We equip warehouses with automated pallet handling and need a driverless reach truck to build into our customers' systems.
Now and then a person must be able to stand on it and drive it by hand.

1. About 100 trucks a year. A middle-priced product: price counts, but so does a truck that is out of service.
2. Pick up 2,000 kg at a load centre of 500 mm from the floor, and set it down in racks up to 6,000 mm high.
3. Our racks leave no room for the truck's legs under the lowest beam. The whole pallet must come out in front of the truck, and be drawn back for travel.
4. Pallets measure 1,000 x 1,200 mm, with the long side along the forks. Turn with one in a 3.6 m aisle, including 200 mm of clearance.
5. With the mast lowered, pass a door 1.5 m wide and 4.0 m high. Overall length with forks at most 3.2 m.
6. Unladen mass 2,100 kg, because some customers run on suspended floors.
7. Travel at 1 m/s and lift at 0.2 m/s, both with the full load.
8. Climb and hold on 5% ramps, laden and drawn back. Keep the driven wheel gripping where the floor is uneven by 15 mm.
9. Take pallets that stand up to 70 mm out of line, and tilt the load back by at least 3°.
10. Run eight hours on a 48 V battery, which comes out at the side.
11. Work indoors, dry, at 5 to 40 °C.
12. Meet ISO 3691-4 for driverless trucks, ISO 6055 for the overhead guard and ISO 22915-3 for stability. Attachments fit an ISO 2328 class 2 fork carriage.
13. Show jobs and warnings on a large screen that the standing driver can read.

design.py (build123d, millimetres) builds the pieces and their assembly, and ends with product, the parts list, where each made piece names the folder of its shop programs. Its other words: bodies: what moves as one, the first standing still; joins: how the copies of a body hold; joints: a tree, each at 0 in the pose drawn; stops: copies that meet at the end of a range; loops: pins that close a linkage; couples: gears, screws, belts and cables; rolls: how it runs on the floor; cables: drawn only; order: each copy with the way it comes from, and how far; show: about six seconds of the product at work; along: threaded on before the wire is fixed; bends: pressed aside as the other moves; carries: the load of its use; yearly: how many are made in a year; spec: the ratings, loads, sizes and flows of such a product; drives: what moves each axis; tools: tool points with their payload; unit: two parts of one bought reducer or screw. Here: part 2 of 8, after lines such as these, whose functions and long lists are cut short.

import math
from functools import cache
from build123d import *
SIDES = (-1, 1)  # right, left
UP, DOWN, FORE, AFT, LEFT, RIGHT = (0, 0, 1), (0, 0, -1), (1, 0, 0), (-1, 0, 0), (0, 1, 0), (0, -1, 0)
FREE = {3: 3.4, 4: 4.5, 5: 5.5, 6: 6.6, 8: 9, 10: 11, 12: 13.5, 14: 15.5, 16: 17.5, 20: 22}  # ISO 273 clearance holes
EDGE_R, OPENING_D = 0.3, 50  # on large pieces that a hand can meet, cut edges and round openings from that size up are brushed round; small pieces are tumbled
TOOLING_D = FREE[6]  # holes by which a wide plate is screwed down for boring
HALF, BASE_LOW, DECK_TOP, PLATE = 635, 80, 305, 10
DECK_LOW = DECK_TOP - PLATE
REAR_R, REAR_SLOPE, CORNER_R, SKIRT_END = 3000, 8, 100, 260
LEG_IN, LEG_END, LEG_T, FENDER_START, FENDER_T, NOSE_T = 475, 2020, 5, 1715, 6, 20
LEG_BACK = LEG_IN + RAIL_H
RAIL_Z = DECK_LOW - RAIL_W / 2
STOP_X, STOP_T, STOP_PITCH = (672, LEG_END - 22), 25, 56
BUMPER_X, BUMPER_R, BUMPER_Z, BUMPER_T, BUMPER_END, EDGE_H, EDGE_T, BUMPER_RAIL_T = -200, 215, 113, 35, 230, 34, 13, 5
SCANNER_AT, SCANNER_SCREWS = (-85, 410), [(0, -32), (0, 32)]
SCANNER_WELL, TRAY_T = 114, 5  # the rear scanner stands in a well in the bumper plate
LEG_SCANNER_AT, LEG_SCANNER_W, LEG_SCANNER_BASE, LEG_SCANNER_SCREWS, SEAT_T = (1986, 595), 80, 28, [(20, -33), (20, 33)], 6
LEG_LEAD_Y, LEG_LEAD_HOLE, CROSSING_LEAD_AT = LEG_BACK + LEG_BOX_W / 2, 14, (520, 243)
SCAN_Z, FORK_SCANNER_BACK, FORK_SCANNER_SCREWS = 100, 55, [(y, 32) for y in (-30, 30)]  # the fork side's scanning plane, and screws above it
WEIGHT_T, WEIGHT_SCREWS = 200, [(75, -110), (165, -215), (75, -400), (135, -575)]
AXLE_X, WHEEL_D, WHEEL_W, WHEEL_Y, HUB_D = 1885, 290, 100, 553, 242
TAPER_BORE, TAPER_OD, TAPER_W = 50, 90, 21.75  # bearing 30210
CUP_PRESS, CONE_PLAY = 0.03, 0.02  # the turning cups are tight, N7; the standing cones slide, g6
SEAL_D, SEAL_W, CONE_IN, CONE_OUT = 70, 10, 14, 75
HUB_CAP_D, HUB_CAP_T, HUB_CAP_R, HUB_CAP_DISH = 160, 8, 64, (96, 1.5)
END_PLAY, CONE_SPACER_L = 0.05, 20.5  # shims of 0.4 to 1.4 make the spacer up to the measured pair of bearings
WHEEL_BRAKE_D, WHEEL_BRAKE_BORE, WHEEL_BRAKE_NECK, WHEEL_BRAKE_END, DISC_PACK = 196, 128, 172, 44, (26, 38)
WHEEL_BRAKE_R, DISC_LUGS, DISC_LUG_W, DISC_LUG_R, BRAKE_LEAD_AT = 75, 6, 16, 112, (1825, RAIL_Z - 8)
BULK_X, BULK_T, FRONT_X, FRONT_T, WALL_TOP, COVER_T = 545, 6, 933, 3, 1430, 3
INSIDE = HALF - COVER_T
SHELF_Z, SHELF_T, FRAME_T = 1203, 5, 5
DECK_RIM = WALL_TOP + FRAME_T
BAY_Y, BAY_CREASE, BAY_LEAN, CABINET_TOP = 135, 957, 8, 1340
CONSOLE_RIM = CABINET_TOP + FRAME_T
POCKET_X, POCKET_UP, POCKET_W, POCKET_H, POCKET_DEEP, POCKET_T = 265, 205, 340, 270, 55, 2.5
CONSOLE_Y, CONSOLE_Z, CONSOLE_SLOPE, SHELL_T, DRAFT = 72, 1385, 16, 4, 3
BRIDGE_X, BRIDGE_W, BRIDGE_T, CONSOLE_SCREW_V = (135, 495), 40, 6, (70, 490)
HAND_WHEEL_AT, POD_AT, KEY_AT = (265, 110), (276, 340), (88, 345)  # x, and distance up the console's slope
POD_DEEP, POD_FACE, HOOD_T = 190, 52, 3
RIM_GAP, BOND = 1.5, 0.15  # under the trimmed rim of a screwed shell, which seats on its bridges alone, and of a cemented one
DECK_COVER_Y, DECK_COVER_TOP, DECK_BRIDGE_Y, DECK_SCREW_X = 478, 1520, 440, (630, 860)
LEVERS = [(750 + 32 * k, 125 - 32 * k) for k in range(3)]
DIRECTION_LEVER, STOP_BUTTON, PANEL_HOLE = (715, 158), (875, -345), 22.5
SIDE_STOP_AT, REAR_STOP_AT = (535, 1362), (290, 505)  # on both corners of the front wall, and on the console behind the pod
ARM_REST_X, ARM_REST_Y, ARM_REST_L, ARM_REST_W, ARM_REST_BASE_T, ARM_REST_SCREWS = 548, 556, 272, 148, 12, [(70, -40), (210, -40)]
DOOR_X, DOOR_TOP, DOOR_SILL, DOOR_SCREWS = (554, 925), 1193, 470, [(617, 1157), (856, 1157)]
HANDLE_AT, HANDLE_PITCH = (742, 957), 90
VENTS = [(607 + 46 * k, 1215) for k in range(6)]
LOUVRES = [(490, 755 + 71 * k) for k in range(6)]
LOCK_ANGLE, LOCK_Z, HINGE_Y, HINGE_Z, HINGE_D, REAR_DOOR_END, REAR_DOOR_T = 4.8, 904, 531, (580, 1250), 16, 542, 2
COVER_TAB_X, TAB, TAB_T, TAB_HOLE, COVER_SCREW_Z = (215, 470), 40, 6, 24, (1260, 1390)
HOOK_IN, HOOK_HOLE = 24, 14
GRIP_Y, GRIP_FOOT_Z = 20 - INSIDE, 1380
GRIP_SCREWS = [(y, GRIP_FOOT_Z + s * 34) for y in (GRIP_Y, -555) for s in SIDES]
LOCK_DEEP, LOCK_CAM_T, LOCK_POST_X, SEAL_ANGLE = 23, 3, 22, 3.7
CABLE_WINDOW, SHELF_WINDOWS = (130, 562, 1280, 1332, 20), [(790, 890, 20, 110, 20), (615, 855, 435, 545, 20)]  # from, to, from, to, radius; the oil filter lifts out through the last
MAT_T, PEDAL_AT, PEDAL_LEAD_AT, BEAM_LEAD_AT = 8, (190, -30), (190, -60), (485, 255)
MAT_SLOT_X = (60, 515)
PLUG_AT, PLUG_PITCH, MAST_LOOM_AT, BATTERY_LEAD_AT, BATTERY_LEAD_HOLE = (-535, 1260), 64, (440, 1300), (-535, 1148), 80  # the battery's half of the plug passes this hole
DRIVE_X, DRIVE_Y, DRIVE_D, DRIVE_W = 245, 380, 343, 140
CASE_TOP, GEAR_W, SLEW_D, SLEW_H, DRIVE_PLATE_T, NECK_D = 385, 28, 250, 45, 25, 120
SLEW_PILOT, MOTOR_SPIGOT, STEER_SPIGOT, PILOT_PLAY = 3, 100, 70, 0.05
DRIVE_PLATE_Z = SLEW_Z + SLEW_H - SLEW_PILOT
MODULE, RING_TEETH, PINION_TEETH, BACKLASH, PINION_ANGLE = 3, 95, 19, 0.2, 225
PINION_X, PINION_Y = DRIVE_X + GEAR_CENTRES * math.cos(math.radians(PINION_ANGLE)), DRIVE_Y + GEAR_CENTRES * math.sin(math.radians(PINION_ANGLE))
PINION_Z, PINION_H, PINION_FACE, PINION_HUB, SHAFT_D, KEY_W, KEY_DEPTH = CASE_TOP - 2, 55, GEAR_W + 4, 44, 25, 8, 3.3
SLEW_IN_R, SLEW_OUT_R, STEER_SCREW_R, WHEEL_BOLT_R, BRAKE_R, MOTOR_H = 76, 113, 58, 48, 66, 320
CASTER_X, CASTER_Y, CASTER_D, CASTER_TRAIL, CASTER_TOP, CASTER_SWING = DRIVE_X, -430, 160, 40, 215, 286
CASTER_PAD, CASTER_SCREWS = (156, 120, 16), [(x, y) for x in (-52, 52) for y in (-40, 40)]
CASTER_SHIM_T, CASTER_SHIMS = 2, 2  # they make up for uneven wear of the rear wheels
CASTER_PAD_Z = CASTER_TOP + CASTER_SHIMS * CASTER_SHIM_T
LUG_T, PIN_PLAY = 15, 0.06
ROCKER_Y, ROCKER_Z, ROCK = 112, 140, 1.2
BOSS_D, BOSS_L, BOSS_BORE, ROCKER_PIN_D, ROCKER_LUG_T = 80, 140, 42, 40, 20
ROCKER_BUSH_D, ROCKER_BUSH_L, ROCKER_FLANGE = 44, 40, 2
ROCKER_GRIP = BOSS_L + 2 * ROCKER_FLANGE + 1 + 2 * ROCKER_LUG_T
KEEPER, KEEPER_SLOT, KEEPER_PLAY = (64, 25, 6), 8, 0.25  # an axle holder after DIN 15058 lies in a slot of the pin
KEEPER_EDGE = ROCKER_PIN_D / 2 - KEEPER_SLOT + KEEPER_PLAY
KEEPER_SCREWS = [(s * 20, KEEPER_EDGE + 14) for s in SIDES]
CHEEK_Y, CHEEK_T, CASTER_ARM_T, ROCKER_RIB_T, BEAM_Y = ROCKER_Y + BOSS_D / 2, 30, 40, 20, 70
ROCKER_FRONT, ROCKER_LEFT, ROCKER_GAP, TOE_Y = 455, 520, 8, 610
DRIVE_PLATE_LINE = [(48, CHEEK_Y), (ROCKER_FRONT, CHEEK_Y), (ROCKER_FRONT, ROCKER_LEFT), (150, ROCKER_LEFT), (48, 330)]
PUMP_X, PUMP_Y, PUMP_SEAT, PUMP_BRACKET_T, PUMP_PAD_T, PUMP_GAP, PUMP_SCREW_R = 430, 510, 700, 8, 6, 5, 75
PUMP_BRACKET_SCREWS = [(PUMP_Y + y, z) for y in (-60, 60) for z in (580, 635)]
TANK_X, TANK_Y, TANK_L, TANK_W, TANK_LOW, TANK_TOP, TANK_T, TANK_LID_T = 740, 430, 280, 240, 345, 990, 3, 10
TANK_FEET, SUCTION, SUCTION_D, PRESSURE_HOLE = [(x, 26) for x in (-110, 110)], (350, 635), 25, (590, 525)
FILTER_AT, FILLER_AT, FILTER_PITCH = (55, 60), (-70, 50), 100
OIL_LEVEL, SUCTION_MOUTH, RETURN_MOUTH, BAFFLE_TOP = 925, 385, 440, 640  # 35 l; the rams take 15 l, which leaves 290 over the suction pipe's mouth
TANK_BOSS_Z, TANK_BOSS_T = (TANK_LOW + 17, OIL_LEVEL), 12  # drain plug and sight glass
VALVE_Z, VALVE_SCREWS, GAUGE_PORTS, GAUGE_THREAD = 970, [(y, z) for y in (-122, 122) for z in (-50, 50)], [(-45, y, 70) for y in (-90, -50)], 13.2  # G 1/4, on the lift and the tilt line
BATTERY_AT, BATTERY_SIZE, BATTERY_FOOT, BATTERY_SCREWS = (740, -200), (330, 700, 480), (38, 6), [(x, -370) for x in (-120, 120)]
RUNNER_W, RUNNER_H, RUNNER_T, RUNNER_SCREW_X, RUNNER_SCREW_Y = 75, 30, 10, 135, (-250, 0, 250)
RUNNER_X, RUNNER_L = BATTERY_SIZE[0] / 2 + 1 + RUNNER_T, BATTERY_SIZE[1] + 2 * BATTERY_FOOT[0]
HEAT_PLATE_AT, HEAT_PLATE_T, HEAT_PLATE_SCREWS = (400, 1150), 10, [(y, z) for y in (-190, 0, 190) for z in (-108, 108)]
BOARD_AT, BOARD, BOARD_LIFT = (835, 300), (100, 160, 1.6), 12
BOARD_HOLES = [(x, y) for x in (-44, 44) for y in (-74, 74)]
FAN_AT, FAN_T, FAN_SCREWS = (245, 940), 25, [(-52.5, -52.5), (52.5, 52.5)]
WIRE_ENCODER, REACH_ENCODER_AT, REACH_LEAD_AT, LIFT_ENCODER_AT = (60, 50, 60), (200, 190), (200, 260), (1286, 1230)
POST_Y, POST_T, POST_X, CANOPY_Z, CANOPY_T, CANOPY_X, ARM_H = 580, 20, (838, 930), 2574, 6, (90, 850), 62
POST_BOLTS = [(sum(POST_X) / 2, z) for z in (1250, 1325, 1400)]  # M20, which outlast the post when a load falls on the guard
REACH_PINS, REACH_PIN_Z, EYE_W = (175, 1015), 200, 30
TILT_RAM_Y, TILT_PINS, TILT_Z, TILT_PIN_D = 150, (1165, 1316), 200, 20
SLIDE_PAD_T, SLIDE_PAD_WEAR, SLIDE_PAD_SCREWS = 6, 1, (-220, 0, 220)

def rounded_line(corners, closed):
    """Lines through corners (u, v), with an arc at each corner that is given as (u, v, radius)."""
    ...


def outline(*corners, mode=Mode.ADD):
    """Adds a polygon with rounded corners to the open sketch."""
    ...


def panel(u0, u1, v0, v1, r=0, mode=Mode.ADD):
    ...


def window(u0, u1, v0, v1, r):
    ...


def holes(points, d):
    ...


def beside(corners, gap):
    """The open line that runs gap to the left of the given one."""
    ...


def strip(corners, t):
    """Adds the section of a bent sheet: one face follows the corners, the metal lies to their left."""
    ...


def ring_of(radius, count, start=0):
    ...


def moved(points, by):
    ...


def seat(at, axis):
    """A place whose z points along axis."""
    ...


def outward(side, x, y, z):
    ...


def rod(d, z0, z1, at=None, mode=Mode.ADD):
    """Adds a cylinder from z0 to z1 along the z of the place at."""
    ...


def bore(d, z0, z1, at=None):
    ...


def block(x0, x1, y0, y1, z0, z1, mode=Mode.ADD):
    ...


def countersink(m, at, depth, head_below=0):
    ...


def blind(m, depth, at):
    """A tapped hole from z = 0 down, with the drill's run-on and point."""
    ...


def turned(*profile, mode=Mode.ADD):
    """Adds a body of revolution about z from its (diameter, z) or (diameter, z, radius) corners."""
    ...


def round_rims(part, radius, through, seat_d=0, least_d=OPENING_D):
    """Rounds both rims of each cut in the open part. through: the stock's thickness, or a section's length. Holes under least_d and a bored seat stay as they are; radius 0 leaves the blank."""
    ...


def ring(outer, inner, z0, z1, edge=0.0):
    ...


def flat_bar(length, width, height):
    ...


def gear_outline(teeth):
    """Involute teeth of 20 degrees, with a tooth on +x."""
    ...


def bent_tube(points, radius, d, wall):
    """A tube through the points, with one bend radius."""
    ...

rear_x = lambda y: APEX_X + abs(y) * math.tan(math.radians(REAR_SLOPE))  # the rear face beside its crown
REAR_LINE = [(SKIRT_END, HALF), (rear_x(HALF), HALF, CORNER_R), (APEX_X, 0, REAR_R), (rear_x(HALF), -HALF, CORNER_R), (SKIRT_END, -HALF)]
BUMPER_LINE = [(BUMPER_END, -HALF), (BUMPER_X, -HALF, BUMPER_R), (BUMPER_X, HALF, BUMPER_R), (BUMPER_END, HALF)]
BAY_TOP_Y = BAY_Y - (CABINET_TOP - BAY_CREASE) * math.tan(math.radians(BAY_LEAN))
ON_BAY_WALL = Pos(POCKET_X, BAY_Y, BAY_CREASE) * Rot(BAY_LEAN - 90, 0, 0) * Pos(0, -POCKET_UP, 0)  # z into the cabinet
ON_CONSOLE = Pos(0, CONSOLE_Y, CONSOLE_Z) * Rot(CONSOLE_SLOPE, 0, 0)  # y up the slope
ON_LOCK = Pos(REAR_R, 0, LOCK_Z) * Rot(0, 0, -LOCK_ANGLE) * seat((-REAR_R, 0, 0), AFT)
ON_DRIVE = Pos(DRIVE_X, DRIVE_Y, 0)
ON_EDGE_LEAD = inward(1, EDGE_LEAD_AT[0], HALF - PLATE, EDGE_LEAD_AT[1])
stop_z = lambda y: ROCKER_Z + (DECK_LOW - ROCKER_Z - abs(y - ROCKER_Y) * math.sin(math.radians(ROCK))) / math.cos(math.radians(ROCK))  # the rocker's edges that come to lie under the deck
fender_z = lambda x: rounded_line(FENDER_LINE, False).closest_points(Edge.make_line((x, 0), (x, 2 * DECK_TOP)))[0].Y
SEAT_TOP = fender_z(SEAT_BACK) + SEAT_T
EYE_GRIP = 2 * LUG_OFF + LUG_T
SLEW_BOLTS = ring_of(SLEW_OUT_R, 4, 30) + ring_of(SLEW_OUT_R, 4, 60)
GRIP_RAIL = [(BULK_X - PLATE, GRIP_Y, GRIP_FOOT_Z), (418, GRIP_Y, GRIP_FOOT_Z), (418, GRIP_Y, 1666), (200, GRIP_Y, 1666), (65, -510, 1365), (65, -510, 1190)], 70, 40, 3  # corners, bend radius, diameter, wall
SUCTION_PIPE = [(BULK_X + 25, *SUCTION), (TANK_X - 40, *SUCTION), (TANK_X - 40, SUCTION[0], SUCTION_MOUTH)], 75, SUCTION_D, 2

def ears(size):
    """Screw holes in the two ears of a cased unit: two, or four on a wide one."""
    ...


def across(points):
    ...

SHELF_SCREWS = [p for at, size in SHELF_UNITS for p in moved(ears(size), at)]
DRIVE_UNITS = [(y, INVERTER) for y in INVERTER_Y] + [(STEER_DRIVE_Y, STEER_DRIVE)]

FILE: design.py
@cache
def make_scanner_seat():  # levels the scanner on the fender's nose
    with BuildPart() as part:
        half = LEG_SCANNER_W / 2
        with BuildSketch(Plane.XZ):
            strip([(half, fender_z(LEG_SCANNER_AT[0] + half - SEAT_T) - SEAT_TOP), (half, 0, 2.5 * SEAT_T), (-half, 0)], SEAT_T)
        extrude(amount=half, both=True)
        bore(LEG_LEAD_HOLE, -SEAT_T, 0)
        for at in LEG_SCANNER_SCREWS:
            bore(5, -SEAT_T, 0, Pos(*at))
    return part.part


@cache
def make_cross_member(edge_r=EDGE_R):
    with BuildPart() as part:
        with BuildSketch(Plane.YZ):
            panel(LEG_T - HALF, HALF - LEG_T, BASE_LOW + 10, DECK_LOW)
            window(-60, 60, REACH_PIN_Z - 50, DECK_LOW - 14, 20)
            for y0, y1 in ((-450, -110), (280, 450)):
                window(y0, y1, BASE_LOW + 55, DECK_LOW - 35, 40)
            holes(moved(ears(WIRE_ENCODER), REACH_ENCODER_AT), 6)
            holes([REACH_LEAD_AT, *[(s * LEG_LEAD_Y, RAIL_Z) for s in SIDES]], 24)
            holes(moved(FORK_SCANNER_SCREWS, (0, SCAN_Z)), FREE[6])
        extrude(amount=PLATE)
        round_rims(part, edge_r, PLATE)
    return part.part


@cache
def make_cylinder_lug():
    with BuildPart() as part:
        with BuildSketch(Plane.XZ):
            outline((PLATE + 0.3, 110), (PLATE + 0.3, DECK_LOW), (REACH_PINS[0] + 28, DECK_LOW), (REACH_PINS[0] + 28, REACH_PIN_Z - 35, 25))
            holes([(REACH_PINS[0], REACH_PIN_Z)], 25)
        extrude(amount=LUG_T / 2, both=True)
    return part.part


@cache
def make_rocker_beam(edge_r=EDGE_R):  # from skirt to cross member, with an arch for the caster arm
    with BuildPart() as part:
        with BuildSketch(Plane.XZ):
            rear, low, arch = PLATE + 0.9, ROCKER_Z - 10, CASTER_ARM_T / 2 + 25
            outline((rear, low), (DRIVE_X - arch, low, 10), (DRIVE_X - arch, 200, 25), (DRIVE_X + arch, 200, 25), (DRIVE_X + arch, low, 10), (BULK_X, low), (BULK_X, DECK_LOW), (rear, DECK_LOW))
            holes([BEAM_LEAD_AT, CROSSING_LEAD_AT], 24)
        extrude(amount=LUG_T)
        round_rims(part, edge_r, LUG_T)
    return part.part


@cache
def make_rocker_lug():
    with BuildPart() as part:
        with BuildSketch(Plane.YZ):
            edge, low = CHEEK_Y - 4, ROCKER_Z - BOSS_D / 2
            outline((BEAM_Y, DECK_LOW), (BEAM_Y, low, 25), (edge, low, 36), (edge, ROCKER_Z + 25, 100), (BAY_Y, DECK_LOW))
            holes([(ROCKER_Y, ROCKER_Z)], ROCKER_PIN_D)
            holes(moved(KEEPER_SCREWS, (ROCKER_Y, ROCKER_Z)), 8)
        extrude(amount=ROCKER_LUG_T / 2, both=True)
    return part.part


@cache
def make_counterweight(edge_r=EDGE_R):  # hangs under the driver's floor, clear of the caster's swing and the reach cylinder's pin
    with BuildPart() as part:
        with BuildSketch():
            front = DRIVE_X - CASTER_ARM_T / 2 - 10
            outline((18, -45, 15), (24, -200), (73, -619, 84), (front, -619, 10), (front, -112, 15), (135, -112, 20), (135, -45, 15))
            holes([(CASTER_X, CASTER_Y)], CASTER_SWING)
        extrude(amount=-WEIGHT_T)
        round_rims(part, edge_r, WEIGHT_T)
        for at in WEIGHT_SCREWS:
            blind(12, 30, Pos(*at))
    return part.part


@cache
def make_bumper_plate(edge_r=EDGE_R):  # solid behind the contact edge, as the rearmost weight against tipping
    with BuildPart() as part:
        with BuildSketch():
            outline((90, -HALF), *BUMPER_LINE[1:3], (90, HALF))
            outline(*REAR_LINE, mode=Mode.SUBTRACT)
            with Locations(SCANNER_AT):
                RectangleRounded(SCANNER_WELL, SCANNER_WELL, 10, mode=Mode.SUBTRACT)
        extrude(amount=-BUMPER_T)
        round_rims(part, edge_r, BUMPER_T)
    return part.part


@cache
def make_scanner_tray():  # the floor of the well, which drains at the corners
    with BuildPart() as part:
        with BuildSketch():
            RectangleRounded(SCANNER_WELL, SCANNER_WELL, 25)
        extrude(amount=-TRAY_T)
        for at in SCANNER_SCREWS:
            countersink(6, seat((*at, -TRAY_T), DOWN), TRAY_T)
    return part.part


@cache
def make_bumper_rail(edge_r=EDGE_R):
    with BuildPart() as part:
        with BuildSketch():
            strip(BUMPER_LINE, BUMPER_RAIL_T)
        extrude(amount=-EDGE_H)
        round_rims(part, edge_r, BUMPER_RAIL_T)
        bore(10, -30, 0, Pos(0, 0, -BUMPER_Z) * ON_EDGE_LEAD)
    return part.part


@cache
def make_bulkhead(edge_r=EDGE_R):
    with BuildPart() as part:
        with BuildSketch(Plane.YZ):
            panel(-INSIDE, INSIDE, DECK_TOP, WALL_TOP)
            window(*CABLE_WINDOW)
            holes([SUCTION, PRESSURE_HOLE], 44)
            for k in range(-3, 4):  # the fan's inlet grille
                with Locations((FAN_AT[0] + 15 * k, FAN_AT[1])):
                    SlotOverall(114 - 5 * k * k, 9, rotation=90, mode=Mode.SUBTRACT)
            holes(moved(FAN_SCREWS, FAN_AT), 4)
            holes(PUMP_BRACKET_SCREWS, FREE[8])
            holes(moved(HEAT_PLATE_SCREWS, HEAT_PLATE_AT) + GRIP_SCREWS, 6)
        extrude(amount=BULK_T)
        round_rims(part, edge_r, BULK_T)
    return part.part


@cache
def make_front_wall(edge_r=EDGE_R):
    with BuildPart() as part:
        with BuildSketch(Plane.YZ):
            panel(4 - INSIDE, INSIDE - 4, DECK_TOP, WALL_TOP)
            window(-104, 104, VALVE_Z - 45, VALVE_Z + 45, 12)
            holes(moved(VALVE_SCREWS, (0, VALVE_Z)), FREE[8])
            holes(moved([(0, -PLUG_PITCH / 2), (0, PLUG_PITCH / 2)], PLUG_AT), 5)
            holes([PLUG_AT, MAST_LOOM_AT], 36)
            holes([BATTERY_LEAD_AT], BATTERY_LEAD_HOLE)
            holes([(s * SIDE_STOP_AT[0], SIDE_STOP_AT[1]) for s in SIDES], PANEL_HOLE)
            holes([(s * (INSIDE - 22), z) for s in SIDES for z in COVER_SCREW_Z], 5)
        extrude(amount=FRONT_T)
        round_rims(part, edge_r, FRONT_T)
    return part.part


@cache
def make_shelf():
    with BuildPart() as part:
        with BuildSketch():
            panel(BULK_X + BULK_T, FRONT_X, -INSIDE, INSIDE)
            holes(SHELF_SCREWS, 6)
            holes(moved(BOARD_HOLES, BOARD_AT), 3)
            for opening in SHELF_WINDOWS:
                window(*opening)
        extrude(amount=-SHELF_T)
    return part.part


@cache
def make_door_bar():  # lintel behind the battery door
    with BuildPart() as part:
        with BuildSketch(Plane.XZ):
            panel(BULK_X + BULK_T, FRONT_X, DOOR_SCREWS[0][1] - 20, SHELF_Z - SHELF_T)
            holes(DOOR_SCREWS, 10)
        extrude(amount=PLATE / 2, both=True)
    return part.part


@cache
def make_post_bracket():
    with BuildPart() as part:
        with BuildSketch(Plane.XZ):
            panel(BULK_X + BULK_T, FRONT_X, SHELF_Z, WALL_TOP)
            window(600, 810, SHELF_Z + 35, WALL_TOP - 50, 25)
            holes(POST_BOLTS, FREE[20])
        extrude(amount=PLATE / 2, both=True)
    return part.part


@cache
def make_deck_frame(edge_r=EDGE_R):
    with BuildPart() as part:
        with BuildSketch():
            panel(BULK_X, FRONT_X + FRONT_T, -INSIDE, INSIDE)
            window(575, 915, 25 - DECK_BRIDGE_Y, DECK_BRIDGE_Y - 25, 20)
            for s in SIDES:
                window(POST_X[0] - 16, FRONT_X + 10, *sorted((s * (POST_Y - 1), s * HALF)), 0)
                holes([(ARM_REST_X + x, s * (ARM_REST_Y + y)) for x, y in ARM_REST_SCREWS], FREE[5])
        extrude(amount=FRAME_T)
        round_rims(part, edge_r, FRAME_T)
    return part.part


@cache
def make_deck_bridge():
    with BuildPart() as part:
        top = DECK_COVER_TOP - SHELL_T
        with BuildSketch(Plane.XZ):
            strip([(895, DECK_RIM), (895, top, 13), (595, top, 13), (595, DECK_RIM)], BRIDGE_T)
        extrude(amount=BRIDGE_W / 2 - 5, both=True)
        for x in DECK_SCREW_X:
            bore(6, top - 2 * BRIDGE_T, top + 1, Pos(x, 0))
    return part.part


@cache
def make_bay_wall(edge_r=EDGE_R):
    with BuildPart() as part:
        with BuildSketch(Plane.YZ.offset(16)):
            strip([(BAY_TOP_Y, CABINET_TOP - 0.5), (BAY_Y, BAY_CREASE, 4), (BAY_Y, DECK_TOP)], COVER_T)
        extrude(amount=BULK_X - 16)
        with BuildSketch(Plane(ON_BAY_WALL)):
            RectangleRounded(POCKET_W, POCKET_H, 14)
            panel(-POCKET_X, 0, -COVER_T / 2, COVER_T / 2)  # the seam from the pocket to the rear edge
        extrude(amount=8, both=True, mode=Mode.SUBTRACT)
        round_rims(part, edge_r, COVER_T)
    return part.part


@cache
def make_cabinet_post():
    with BuildPart() as part:
        with BuildSketch(Plane.YZ):
            edge = BAY_Y + COVER_T + 0.2
            outline((edge, DECK_TOP), (205, DECK_TOP), (205, CABINET_TOP), (edge + BAY_TOP_Y - BAY_Y, CABINET_TOP), (edge, BAY_CREASE))
        extrude(amount=BULK_T)
    return part.part


@cache
def make_hinge_post():
    return flat_bar(8, 25, CABINET_TOP - DECK_TOP)


def console_plan(inset=0.0):
    """The console's rim, which follows the covers round the cabinet."""
    y0, y1, x1 = CONSOLE_Y + inset, INSIDE - 4 - inset, BULK_X - 2 - inset
    back = lambda y: 8 + inset + (y - CONSOLE_Y) / 8
    return [(back(y0), y0, 35 - inset), (x1, y0, 25 - inset), (x1, y1, 25 - inset), (back(y1), y1, 95 - inset)]


@cache
def make_cabinet_frame(edge_r=EDGE_R):
    with BuildPart() as part:
        with BuildSketch():
            plan = console_plan()
            outline(plan[0], (BULK_X, plan[1][1]), (BULK_X, plan[2][1]), plan[3])
            window(95, 470, 125, 575, 30)
        extrude(amount=FRAME_T)
        round_rims(part, edge_r, FRAME_T)
    return part.part


@cache
def make_console_bridge():
    with BuildPart() as part:
        under = lambda y: CONSOLE_Z + (y - CONSOLE_Y) * math.tan(math.radians(CONSOLE_SLOPE)) - SHELL_T / math.cos(math.radians(CONSOLE_SLOPE))
        with BuildSketch(Plane.YZ):
            strip([(590, CONSOLE_RIM), (590, under(590), 13), (100, under(100), 13), (100, CONSOLE_RIM)], BRIDGE_T)
        extrude(amount=BRIDGE_W / 2, both=True)
        for v in CONSOLE_SCREW_V:
            bore(6, -12, 0, ON_CONSOLE * Pos(0, v))
    return part.part


@cache
def make_reach_stop():
    with BuildPart() as part:
        with BuildSketch():
            RectangleRounded(38, 100, 4)
            holes([(0, s * STOP_PITCH / 2) for s in SIDES], FREE[12])
        extrude(amount=STOP_T)
    return part.part


# ---------------------------------------------------------------- load wheels and rocker
@cache
def make_stub_axle():
    with BuildPart() as part:
        face, end = LEG_BACK + NOSE_T - WHEEL_Y, CONE_OUT + 15
        back = face - NOSE_T + 5  # leaves room for the weld behind the nose plate
        turned((0, back), (58, back), (60, back + 1), (60, face), (SEAL_D, face), (SEAL_D, CONE_IN - 1), (SEAL_D - 2, CONE_IN), (TAPER_BORE - CONE_PLAY, CONE_IN),
               (TAPER_BORE - CONE_PLAY, CONE_OUT - 2), (TAPER_BORE - 2, CONE_OUT - 1), (27.5, CONE_OUT - 1), (27.5, CONE_OUT + 3), (30, CONE_OUT + 3), (30, end - 1), (28, end), (0, end))
    return part.part


@cache
def make_load_hub():  # the cast centre of a bought wheel, cored out from the inner side
    with BuildPart() as part:
        rib0, rib1, floor, cup = CONE_IN + TAPER_W, CONE_OUT - TAPER_W, WHEEL_W - HUB_CAP_T, TAPER_OD - CUP_PRESS
        core = [(116, 0), (122, floor - 21, 10), (HUB_D - 30, floor - 21, 10), (HUB_D - 24, 0)]
        turned((TAPER_OD + 2, 0), *core, (HUB_D - 2, 0), (HUB_D, 1), (HUB_D, WHEEL_W - 1), (HUB_D - 2, WHEEL_W), (HUB_CAP_D, WHEEL_W), (HUB_CAP_D, floor), (TAPER_OD + 2, floor), (cup, floor - 1),
               (cup, rib1), (80, rib1), (80, rib0), (cup, rib0), (cup, 1))
        for x, y in ring_of(HUB_CAP_R, 4, 45):
            blind(6, 14, Pos(x, y, floor))
        with BuildSketch():  # slots for the brake discs' lugs
            with PolarLocations(DISC_LUG_R - 5, DISC_LUGS):
                Rectangle(11, DISC_LUG_W + 0.1)
        extrude(amount=DISC_PACK[1] + 2, mode=Mode.SUBTRACT)
    return part.part


@cache
def make_load_tyre():  # the tread that is cast on it
    with BuildPart() as part:
        turned((HUB_D, 1), (WHEEL_D, 3, 8), (WHEEL_D, WHEEL_W - 3, 8), (HUB_D, WHEEL_W - 1))
    return part.part


@cache
def make_hub_cap():
    with BuildPart() as part:
        with BuildSketch():
            Circle(HUB_CAP_D / 2 - 0.5)
        extrude(amount=-HUB_CAP_T)
        bore(HUB_CAP_DISH[0], -HUB_CAP_DISH[1], 0)
        for at in ring_of(HUB_CAP_R, 4, 45):
            countersink(6, Pos(*at), HUB_CAP_T)
    return part.part


@cache
def make_cone_spacer():  # the nut clamps both cones against it and its shims
    start = CONE_IN + TAPER_ROLLER_BEARING_B
    return ring(60, TAPER_BORE + 0.2, start, start + CONE_SPACER_L, 0.5)


@cache
def make_cone_shims():  # DIN 988 50 x 62, chosen with a dial gauge for 0.03 to 0.1 of end play; drawn for bearings of nominal width
    return ring(62, TAPER_BORE + 0.1, CONE_IN + TAPER_ROLLER_BEARING_B + CONE_SPACER_L, CONE_OUT + END_PLAY - TAPER_ROLLER_BEARING_B)


@cache
def make_axle_washer():
    with BuildPart() as part:
        with BuildSketch():
            Circle(31)
            holes([(0, 0)], 30.5)
        extrude(amount=4)
    return part.part


@cache
def make_caster_arm(edge_r=EDGE_R):  # forks round the boss, dives under the reach cylinder, and meets the deck over the caster
    with BuildPart() as part:
        with BuildSketch(Plane.YZ):
            pad, under = CASTER_PAD_Z + CASTER_PAD[2], REACH_PIN_Z - 40
            outline((CHEEK_Y, BASE_LOW), (CHEEK_Y, 270), (105, 270, 20), (78, 190, 30), (40, under, 40), (-45, under, 60), (-310, stop_z(-310)), (-TOE_Y, stop_z(-TOE_Y), 8), (-TOE_Y, pad, 8),
                    (CASTER_Y + CASTER_PAD[1] / 2 + 15, pad, 20), (-130, BASE_LOW, 100))
            with Locations((CHEEK_Y, ROCKER_Z)):
                SlotCenterToCenter(BOSS_D, BOSS_D + 0.2, mode=Mode.SUBTRACT)
        extrude(amount=CASTER_ARM_T / 2, both=True)
        round_rims(part, edge_r, CASTER_ARM_T)
    return part.part


@cache
def make_caster_pad():
    with BuildPart() as part:
        with BuildSketch():
            RectangleRounded(*CASTER_PAD[:2], 15)
            holes(CASTER_SCREWS, FREE[10])
        extrude(amount=CASTER_PAD[2])
    return part.part


@cache
def make_caster_shim():  # taken out as the drive wheel wears, added as the caster does
    with BuildPart() as part:
        with BuildSketch():
            RectangleRounded(135, 110, 12)
            holes(CASTER_SCREWS, FREE[10])
        extrude(amount=CASTER_SHIM_T)
    return part.part


@cache
def make_rocker_boss():
    with BuildPart() as part:
        end = BOSS_L / 2
        floor = end - ROCKER_BUSH_L + 1
        half = [(BOSS_BORE, floor), (ROCKER_BUSH_D, floor), (ROCKER_BUSH_D, end), (BOSS_D, end)]
        turned(*half, *[(d, -z) for d, z in half[::-1]])
    return part.part


@cache
def make_drive_cheek(edge_r=EDGE_R):
    with BuildPart() as part:
        with BuildSketch(Plane.XZ):
            outline((DRIVE_X - BOSS_L / 2, BASE_LOW, 15), (DRIVE_X + BOSS_L / 2, BASE_LOW, 15), (ROCKER_FRONT, 205), (ROCKER_FRONT, DRIVE_PLATE_Z), (70, DRIVE_PLATE_Z), (70, 330, 60))
        extrude(amount=-CHEEK_T)
        round_rims(part, edge_r, CHEEK_T)
    return part.part


@cache
def make_rocker_rib():  # stiffens the drive plate, and its toe meets the deck
    with BuildPart() as part:
        with BuildSketch(Plane.YZ):
            root, edge = CHEEK_Y + CHEEK_T, ROCKER_LEFT - 20
            outline((root, 215), (TOE_Y, 215, 30), (TOE_Y, stop_z(TOE_Y), 5), (edge, stop_z(edge), 15), (edge, DRIVE_PLATE_Z), (root, DRIVE_PLATE_Z))
            window(root + 60, edge - 55, 280, DRIVE_PLATE_Z - 50, 40)
        extrude(amount=-ROCKER_RIB_T)
    return part.part


@cache
def make_drive_plate():  # the pilots of slewing ring, traction motor and steering motor are machined in one set-up after welding
    with BuildPart() as part:
        with BuildSketch():
            outline(*[(x, y, 3) for x, y in DRIVE_PLATE_LINE])
            holes([(DRIVE_X, DRIVE_Y)], MOTOR_SPIGOT)
            holes([(PINION_X, PINION_Y)], STEER_SPIGOT)
            holes(moved(SLEW_BOLTS, (DRIVE_X, DRIVE_Y)), FREE[10])
            holes(moved(ring_of(SLEW_OUT_R, 4), (DRIVE_X, DRIVE_Y)), 10)
            holes(moved(ring_of(STEER_SCREW_R, 4), (PINION_X, PINION_Y)), 8)
            holes([(230, 205), (400, 205), (400, 470), (80, 335)], TOOLING_D)
        extrude(amount=DRIVE_PLATE_T)
        bore(SLEW_D + 2 * PILOT_PLAY, 0, SLEW_PILOT, ON_DRIVE)
    return part.part


def headed_pin(d, grip, groove, clip, stock):
    """A pin whose head bears at z = 0, with a DIN 471 groove behind its grip; stock is left on the shank for grinding."""
    with BuildPart() as part:
        g, shank = -grip - 0.3, d - PIN_PLAY + 2 * stock
        turned((0, 5), (d + 6, 5), (d + 8, 4), (d + 8, 0), (shank, 0), (shank, g), (groove, g), (groove, g - clip - 0.1), (shank, g - clip - 0.1), (shank, g - 5 + stock), (d - 2, g - 6), (0, g - 6))
    return part.part


@cache
def make_rocker_pin(stock=0):  # stock is left on for grinding
    with BuildPart() as part:
        d, front, back = ROCKER_PIN_D - PIN_PLAY + 2 * stock, KEEPER[2] + 10, -ROCKER_GRIP - 3
        turned((0, front), (ROCKER_PIN_D - 2, front), (d, front - 1 - stock), (d, back + 2 + stock), (ROCKER_PIN_D - 4, back), (0, back))
        if not stock:
            block(-d, d, ROCKER_PIN_D / 2 - KEEPER_SLOT, d, -KEEPER_PLAY, KEEPER[2] + KEEPER_PLAY, Mode.SUBTRACT)
    return part.part


@cache
def make_rocker_keeper():  # keeps the pin from sliding and turning, so that the bushes take the wear
    with BuildPart() as part:
        length, width, thick = KEEPER
        with BuildSketch():
            panel(-length / 2, length / 2, KEEPER_EDGE, KEEPER_EDGE + width, 3)
            holes(KEEPER_SCREWS, FREE[8])
        extrude(amount=thick)
    return part.part


@cache
def make_reach_pin(stock=0):
    return headed_pin(25, EYE_GRIP, 23.9, 1.2, stock)


@cache
def make_tilt_pin(stock=0):
    return headed_pin(TILT_PIN_D, EYE_GRIP, 19, 1.2, stock)


# ---------------------------------------------------------------- steering gears, pump mount and tank
@cache
def make_ring_gear():
    with BuildPart() as part:
        with BuildSketch():
            add(gear_outline(RING_TEETH))
            holes([(0, 0)], NECK_D + PILOT_PLAY)
            holes(ring_of(SLEW_IN_R, 6), FREE[10])
        extrude(amount=GEAR_W)
    return part.part


@cache
def make_steering_pinion():
    with BuildPart() as part:
        with BuildSketch():
            add(gear_outline(PINION_TEETH))
        extrude(amount=PINION_FACE)
        rod(PINION_HUB, 0, PINION_H)
        bore(SHAFT_D, 0, PINION_H)
        block(0, SHAFT_D / 2 + KEY_DEPTH, -KEY_W / 2, KEY_W / 2, 0, PINION_H, Mode.SUBTRACT)  # DIN 6885 keyway
    return part.part


@cache
def make_pinion_washer():
    with BuildPart() as part:
        with BuildSketch():
            Circle(20)
            holes([(0, 0)], FREE[8])
        extrude(amount=-4)
    return part.part


@cache
def make_pump_bracket():
    with BuildPart() as part:
        wall = BULK_X - PUMP_X
        with BuildSketch(Plane.XZ):
            strip([(wall, -142), (wall, 0, 20), (-82, 0)], PUMP_BRACKET_T)
        extrude(amount=88, both=True)
        fillet(part.edges().filter_by(Axis.Z).group_by(Axis.X)[0], 35)
        bore(104, -10, 1)
        for at in ring_of(PUMP_SCREW_R, 4, 45):
            bore(FREE[10], -10, 1, Pos(*at))
        for y, z in PUMP_BRACKET_SCREWS:
            bore(8, -10, 1, seat((wall, y - PUMP_Y, z - PUMP_SEAT), FORE))
    return part.part


@cache
def make_pump_pad():  # squeezed by a sixth, down to the sleeves round its screws
    with BuildPart() as part:
        with BuildSketch():
            Circle(88)
            holes([(0, 0)], 104)
            holes(ring_of(PUMP_SCREW_R, 4, 45), 14.2)
        extrude(amount=PUMP_PAD_T)
    return part.part


@cache
def make_tank_shell():
    with BuildPart() as part:
        with BuildSketch(Plane.XZ):
            x = TANK_L / 2 - 8
            strip([(-x, TANK_TOP), (-x, TANK_LOW, 10), (x + 4, TANK_LOW)], TANK_T)
        extrude(amount=TANK_W / 2 - TANK_T, both=True)
        bore(SUCTION_D + 0.4, -10, 10, seat((-x, SUCTION[0] - TANK_Y, SUCTION[1]), AFT))
    return part.part

@cache
def make_tank_wall():
    with BuildPart() as part:
        with BuildSketch(Plane.YZ.offset(TANK_L / 2 - 8)):
            panel(TANK_T - TANK_W / 2, TANK_W / 2 - TANK_T, TANK_LOW + TANK_T, TANK_TOP)
        extrude(amount=-TANK_T)
    return part.part


@cache
def make_tank_end():
    with BuildPart() as part:
        with BuildSketch(Plane.YZ):
            strip([(0, TANK_TOP), (0, DECK_TOP + TANK_T, 5), (44, DECK_TOP + TANK_T)], -TANK_T)
        extrude(amount=TANK_L / 2, both=True)
        for at in TANK_FEET:
            bore(FREE[8], DECK_TOP - 1, DECK_TOP + 6, Pos(*at))
    return part.part


@cache
def make_tank_service_end():  # behind the left cover, with the drain and the sight glass
    with BuildPart() as part:
        add(make_tank_end())
        for z in TANK_BOSS_Z:
            bore(26, -TANK_T, 0, seat((0, 0, z), LEFT))
    return part.part


@cache
def make_tank_boss():  # M24 x 1.5
    return ring(50, 24, 0, TANK_BOSS_T)


@cache
def make_tank_baffle():  # the returning oil goes round it and sheds its air
    with BuildPart() as part:
        with BuildSketch(Plane.XZ):
            panel(-80, TANK_L / 2 - 8 - TANK_T, TANK_LOW + TANK_T, BAFFLE_TOP)
        extrude(amount=TANK_T / 2, both=True)
    return part.part


@cache
def make_tank_lid():
    with BuildPart() as part:
        with BuildSketch():
            RectangleRounded(TANK_L + 10, TANK_W + 14, 8)
            holes([FILTER_AT], 72)
            holes(moved([(s * FILTER_PITCH / 2, 0) for s in SIDES], FILTER_AT), 8)
            holes([FILLER_AT], 24)
        extrude(amount=TANK_LID_T)
    return part.part


@cache
def make_suction_stub():  # turns down inside the tank
    return bent_tube(*SUCTION_PIPE)


@cache
def make_battery_keeper():  # the battery's far foot slides under it
    with BuildPart() as part:
        with BuildSketch(Plane.YZ):
            slot = RUNNER_T + BATTERY_FOOT[1] + 0.8
            outline((0.5, 0), (30, 0), (30, slot + 25, 12), (-28, slot + 25, 4), (-28, slot + 5), (-16, slot), (0.5, slot))
        extrude(amount=PLATE / 2, both=True)
    return part.part


@cache
def make_battery_runner():  # a polyethylene angle: the battery slides on one leg and is guided by the other
    with BuildPart() as part:
        with BuildSketch(Plane.XZ):
            outline((0, 0), (RUNNER_W, 0), (RUNNER_W, RUNNER_T), (RUNNER_T, RUNNER_T), (RUNNER_T, RUNNER_H), (0, RUNNER_H))
        extrude(amount=RUNNER_L / 2, both=True)
        for y in RUNNER_SCREW_Y:
            countersink(6, Pos(RUNNER_X - RUNNER_SCREW_X, y, RUNNER_T), RUNNER_T, SLIDE_PAD_WEAR)
        x, y = BATTERY_SCREWS[0]
        for s in SIDES:
            bore(FREE[10], 0, RUNNER_T, Pos(RUNNER_X + x, s * y))
    return part.part


@cache
def make_heat_plate():
    with BuildPart() as part:
        with BuildSketch(Plane.YZ):
            RectangleRounded(430, 246, 8)
            holes(HEAT_PLATE_SCREWS, FREE[6])
            for y, size in DRIVE_UNITS:
                holes(moved(across(ears(size)), (y - HEAT_PLATE_AT[0], 0)), 6)
        extrude(amount=-HEAT_PLATE_T)
    return part.part


@cache
def make_valve_board():
    with BuildPart() as part:
        with BuildSketch():
            Rectangle(*BOARD[:2])
            holes(BOARD_HOLES, 3.2)
        extrude(amount=BOARD[2])
    return part.part


# ---------------------------------------------------------------- covers and controls
def vent_slots():
    """Six curved vents, in the side view."""
    for x, z in VENTS:
        with BuildSketch(Plane.XZ) as slot:
            SlotArc(Edge.make_three_point_arc((x, z + 5), (x + 13, z + 44), (x + 44, z + 78)), 13)
        yield slot.sketch


FRONT_FOLD = FRONT_X + FRONT_T + COVER_T


@cache
def make_right_cover(edge_r=EDGE_R):
    """Rolled round the rear corner, with the grip's hump, the vents and the battery door's opening."""
    line = rounded_line([(68, -532), (90, -HALF, 80), (FRONT_FOLD, -HALF, 7), (FRONT_FOLD, 48 - HALF)], False)
    with BuildPart() as shape:
        with BuildSketch(Plane.XZ):
            outline((0, DECK_TOP), (BULK_X + 3, DECK_TOP), (BULK_X + 3, DOOR_TOP + 3), (1000, DOOR_TOP + 3), (1000, 1442), (920, 1442), (790, 1483, 200), (476, 1520), (430, 1662, 70), (0, 1662))
            outline((168, 1524, 10), (380, 1534, 25), (380, 1615, 15), (212, 1610, 20), mode=Mode.SUBTRACT)
        extrude(amount=HALF + 10)
        with BuildSketch(Plane((0, 0, 0), x_dir=(1, -1, 0), z_dir=(-1, -1, 0))):
            outline((420, 1355), (570, 1636), (604, 1664), (604, 1700), (420, 1700))
        extrude(amount=900, both=True, mode=Mode.SUBTRACT)
    skin = [Face.extrude(Pos(0, 0, DECK_TOP - 5) * edge, (0, 0, 1400)) for edge in line.edges()]
    with BuildPart() as part:
        for face in skin:
            face = face.intersect(shape.part).faces()[0]
            facing_in = face.normal_at().dot(Vector(500, -500, face.center().Z) - face.center()) > 0
            add(Solid.thicken(face, COVER_T if facing_in else -COVER_T))
        for slot in vent_slots():
            extrude(slot, amount=HALF + 10, mode=Mode.SUBTRACT)
        round_rims(part, edge_r, COVER_T)
        for z in COVER_SCREW_Z:
            bore(FREE[5], -10, 1, seat((FRONT_FOLD, 22 - INSIDE, z), FORE))
    return part.part


@cache
def make_left_cover(edge_r=EDGE_R):
    with BuildPart() as part:
        with BuildSketch(Plane.XY.offset(DECK_TOP)):
            start = REAR_DOOR_END + 3
            strip([(FRONT_FOLD, HALF - 48), (FRONT_FOLD, HALF, 7), (rear_x(HALF), HALF, CORNER_R - 8), (rear_x(start), start)], COVER_T)
        extrude(amount=1520 - DECK_TOP)
        with BuildSketch(Plane.XZ):
            outline((476, 1521), (790, 1483, 200), (920, 1442), (1000, 1442), (1000, 1521))
        extrude(amount=-HALF - 10, mode=Mode.SUBTRACT)
        for slot in vent_slots():
            extrude(slot, amount=-HALF - 10, mode=Mode.SUBTRACT)
        round_rims(part, edge_r, COVER_T)
        for z in COVER_SCREW_Z:
            bore(FREE[5], -10, 1, seat((FRONT_FOLD, INSIDE - 22, z), FORE))
        for x in COVER_TAB_X:
            bore(FREE[6], -10, 1, outward(1, x, HALF, CABINET_TOP - TAB_HOLE))
    return part.part


@cache
def make_cover_tab():  # hangs under the cabinet frame
    with BuildPart() as part:
        with BuildSketch(Plane.YZ):
            outline((0, 0), (0, TAB), (-TAB_T, TAB), (-TAB_T, TAB_T), (-TAB, TAB_T), (-TAB, 0))
        extrude(amount=TAB / 2, both=True)
        bore(6, -TAB_T - 1, 1, seat((0, 0, TAB_HOLE), LEFT))
    return part.part


@cache
def make_cover_hook():  # its tapered tongue drops into a hole in the deck
    with BuildPart() as part:
        with BuildSketch(Plane.YZ):
            tongue = [(-6, 0), (-6, -3), (-3.5, -9), (3.5, -9), (6, -3), (6, 0)]
            outline((0, 0), (0, 60), (-10, 60, 4), (-HOOK_IN - 12, 14, 6), (-HOOK_IN - 12, 0), *moved(tongue, (-HOOK_IN, 0)))
        extrude(amount=TAB_T / 2, both=True)
    return part.part


@cache
def make_grip_flange():
    with BuildPart() as part:
        with BuildSketch(Plane.YZ):
            panel(-INSIDE, -540, GRIP_FOOT_Z - 48, GRIP_FOOT_Z + 48, 5)
            holes(GRIP_SCREWS, FREE[6])
        extrude(amount=-PLATE)
    return part.part


@cache
def make_grip_rail():  # its front leg runs down behind the cover to the bulkhead; the padded grip is a bent tube
    return bent_tube(*GRIP_RAIL)


@cache
def make_grip_pad():
    with BuildPart() as part:
        with BuildSketch(Plane.XZ):
            outline((160, 1500, 6), (394, 1500, 6), (394, 1626, 25), (210, 1626, 15), (160, 1535, 15))
        extrude(amount=-10)
    return part.part


@cache
def make_rear_door(edge_r=EDGE_R):
    with BuildPart() as part:
        with BuildSketch(Plane.XY.offset(DECK_TOP + 4)):
            first, middle = math.radians(3), math.radians((3 + REAR_SLOPE) / 2)
            far = REAR_R / math.cos(middle - first)
            knee = (REAR_R - far * math.cos(middle), far * math.sin(middle), REAR_R)
            strip([(rear_x(REAR_DOOR_END), REAR_DOOR_END), knee, (knee[0] - (knee[1] - 122) * math.tan(first), 122)], REAR_DOOR_T)
        extrude(amount=1230)
        with BuildSketch(Plane.YZ):
            outline((100, 1380), (560, 1517), (560, 1600), (100, 1600))
            outline((100, 300), (182, 300), (182, 900, 200), (121, 1100), (100, 1100))
            for at in LOUVRES:
                with Locations(at):
                    SlotOverall(62, 13, rotation=40)
        extrude(amount=100, both=True, mode=Mode.SUBTRACT)
        round_rims(part, edge_r, REAR_DOOR_T)
        bore(PANEL_HOLE, -5, 5, ON_LOCK)
    return part.part


@cache
def make_lock_cam():  # turns in behind the cabinet post, and its bent tip draws the door onto its seal
    with BuildPart() as part:
        with BuildSketch(Plane.XZ):
            strip([(10, 0), (-62, 0, 2 * LOCK_CAM_T), (-78, -8)], LOCK_CAM_T)
        extrude(amount=10, both=True)
        fillet([edge for edge in part.edges().filter_by(GeomType.LINE) if abs(edge.length - LOCK_CAM_T) < 0.01], 5)
        block(-4.1, 4.1, -4.1, 4.1, -LOCK_CAM_T, 0, Mode.SUBTRACT)
    return part.part


@cache
def make_louvre_filter():
    with BuildPart() as part:
        with BuildSketch(Plane.YZ):
            y, low, high = LOUVRES[0][0] - HINGE_Y, LOUVRES[0][1], LOUVRES[-1][1]
            panel(y - 36, y + 30, low - 40, high + 40, 5)
        extrude(amount=5)
    return part.part


@cache
def make_battery_door(edge_r=EDGE_R):
    with BuildPart() as part:
        with BuildSketch(Plane.XZ):
            panel(*DOOR_X, DOOR_SILL - 30, DOOR_TOP, 3)
            holes(DOOR_SCREWS, FREE[10])
            holes(moved([(s * HANDLE_PITCH / 2, 0) for s in SIDES], HANDLE_AT), FREE[6])
        extrude(amount=-COVER_T)
        round_rims(part, edge_r, COVER_T)
    return part.part


@cache
def make_kick_plate(edge_r=EDGE_R):
    with BuildPart() as part:
        with BuildSketch(Plane.XZ):
            panel(BULK_X + 6, FRONT_FOLD, DECK_TOP, DOOR_SILL, 3)
            with Locations((750, 410)):
                SlotOverall(150, 28, mode=Mode.SUBTRACT)
        extrude(amount=COVER_T)
        round_rims(part, edge_r, COVER_T)
    return part.part


@cache
def make_floor_mat():
    with BuildPart() as part:
        with BuildSketch():
            outline((14, BAY_Y - 3, 6), (14, -150), (48, -480, 60), (105, -500, 20), (105, -585, 20), (BULK_X - 3, -585, 6), (BULK_X - 3, BAY_Y - 3, 6))
            window(PEDAL_AT[0] - 66, PEDAL_AT[0] + 66, PEDAL_AT[1] - 56, PEDAL_AT[1] + 56, 12)
            for y in range(-440, 100, 48):  # drain slots between the ribs
                rear, front = MAT_SLOT_X
                for start, end in [(rear, PEDAL_AT[0] - 80), (PEDAL_AT[0] + 90, front)] if abs(y - PEDAL_AT[1]) < 75 else [(rear, front)]:
                    with Locations(((start + end) / 2, y)):
                        SlotOverall(end - start, 14, mode=Mode.SUBTRACT)
        extrude(amount=MAT_T)
    return part.part


def console_form(wall):
    """The console's outside, or with a wall its inside."""
    with BuildPart() as part:
        with BuildSketch(Plane.XY.offset(CONSOLE_RIM + RIM_GAP)):
            outline(*console_plan(wall))
        extrude(amount=220, taper=DRAFT)
        split(bisect_by=Plane(ON_CONSOLE).offset(-wall), keep=Keep.BOTTOM)
        fillet(part.faces().filter_by(Plane(ON_CONSOLE))[0].edges(), 14 - wall)
    return part.part


@cache
def make_console():
    with BuildPart() as part:
        add(console_form(0))
        add(console_form(SHELL_T), mode=Mode.SUBTRACT)
        for at, d in CONSOLE_HOLES:
            bore(d, -6, 1, ON_CONSOLE * Pos(*at))
    return part.part


CONSOLE_SCREWS = [(x, v) for x in BRIDGE_X for v in CONSOLE_SCREW_V]
CONSOLE_HOLES = [(at, FREE[6]) for at in CONSOLE_SCREWS] + [(at, PANEL_HOLE) for at in (HAND_WHEEL_AT, KEY_AT, POD_AT, REAR_STOP_AT)]


def deck_cover_form(wall):
    """The front deck's outside, or with a wall its inside, with the tray on its left."""
    with BuildPart() as part:
        with BuildSketch(Plane.XY.offset(DECK_RIM + RIM_GAP)):
            panel(BULK_X + 2 + wall, FRONT_X + FRONT_T - wall, wall - DECK_COVER_Y, DECK_COVER_Y - wall, 30 - wall)
        extrude(amount=DECK_COVER_TOP - DECK_RIM - RIM_GAP - wall, taper=DRAFT)
        fillet(part.faces().sort_by(Axis.Z)[-1].edges(), 20 - wall)
        with BuildSketch(Plane.XY.offset(DECK_COVER_TOP - wall)):
            grow = wall * math.tan(math.radians(30))
            panel(605 - grow, 880 + grow, 225 - grow, 395 + grow, 40 + grow)
        extrude(amount=-25, taper=30, mode=Mode.SUBTRACT)
        fillet(part.faces().sort_by(Axis.Z)[-1].inner_wires()[0].edges(), 10 - wall)
        fillet(part.faces().filter_by(Plane.XY).sort_by(Axis.Z)[1].edges(), 6 + wall)
    return part.part


DECK_SCREWS = [(x, s * DECK_BRIDGE_Y) for s in SIDES for x in DECK_SCREW_X]
DECK_HOLES = [(at, FREE[6]) for at in DECK_SCREWS] + [(at, PANEL_HOLE) for at in (*LEVERS, DIRECTION_LEVER, STOP_BUTTON)]


@cache
def make_deck_cover():
    with BuildPart() as part:
        add(deck_cover_form(0))
        add(deck_cover_form(SHELL_T), mode=Mode.SUBTRACT)
        for at, d in DECK_HOLES:
            bore(d, DECK_COVER_TOP - 6, DECK_COVER_TOP + 1, Pos(*at))
    return part.part


def pocket_form(wall):
    with BuildPart() as part:
        with BuildSketch():
            RectangleRounded(POCKET_W + 2 * wall, POCKET_H + 2 * wall, 16 + wall)
        extrude(amount=POCKET_DEEP + wall, taper=DRAFT)
        fillet(part.faces().sort_by(Axis.Z)[-1].edges(), 8 + wall)
    return part.part


@cache
def make_bay_pocket():
    with BuildPart() as part:
        add(pocket_form(POCKET_T))
        block(-POCKET_W / 2 - 22, POCKET_W / 2 + 22, -POCKET_H / 2 - 22, POCKET_H / 2 + 22, 0, POCKET_T)
        add(pocket_form(0), mode=Mode.SUBTRACT)
    return part.part


def hood_form(profile, width, leans, radius, wall, foot=BOND):
    """A hood's outside, or with a wall its inside: a profile over z = 0, between two leaning flanks, rounded all over."""
    with BuildPart() as part:
        with BuildSketch(Plane.XZ):
            outline(*beside(profile, -wall))
        extrude(amount=width, both=True)
        for s, lean in zip(SIDES, leans):
            flank = Plane((0, s * width / 2, 0), z_dir=(0, s * math.cos(math.radians(lean)), math.sin(math.radians(lean)))).offset(-wall)
            split(bisect_by=flank, keep=Keep.BOTTOM)
        flanks = [face for face in part.faces() if abs(face.normal_at().Y) > 0.5]
        fillet([edge for face in flanks for edge in face.edges().sort_by(Axis.Z)[1:]], radius - wall)
        split(bisect_by=Plane.XY.offset(foot))
    return part.part


def hood(*form):
    with BuildPart() as part:
        add(hood_form(*form, 0))
        add(hood_form(*form, HOOD_T), mode=Mode.SUBTRACT)
    return part.part
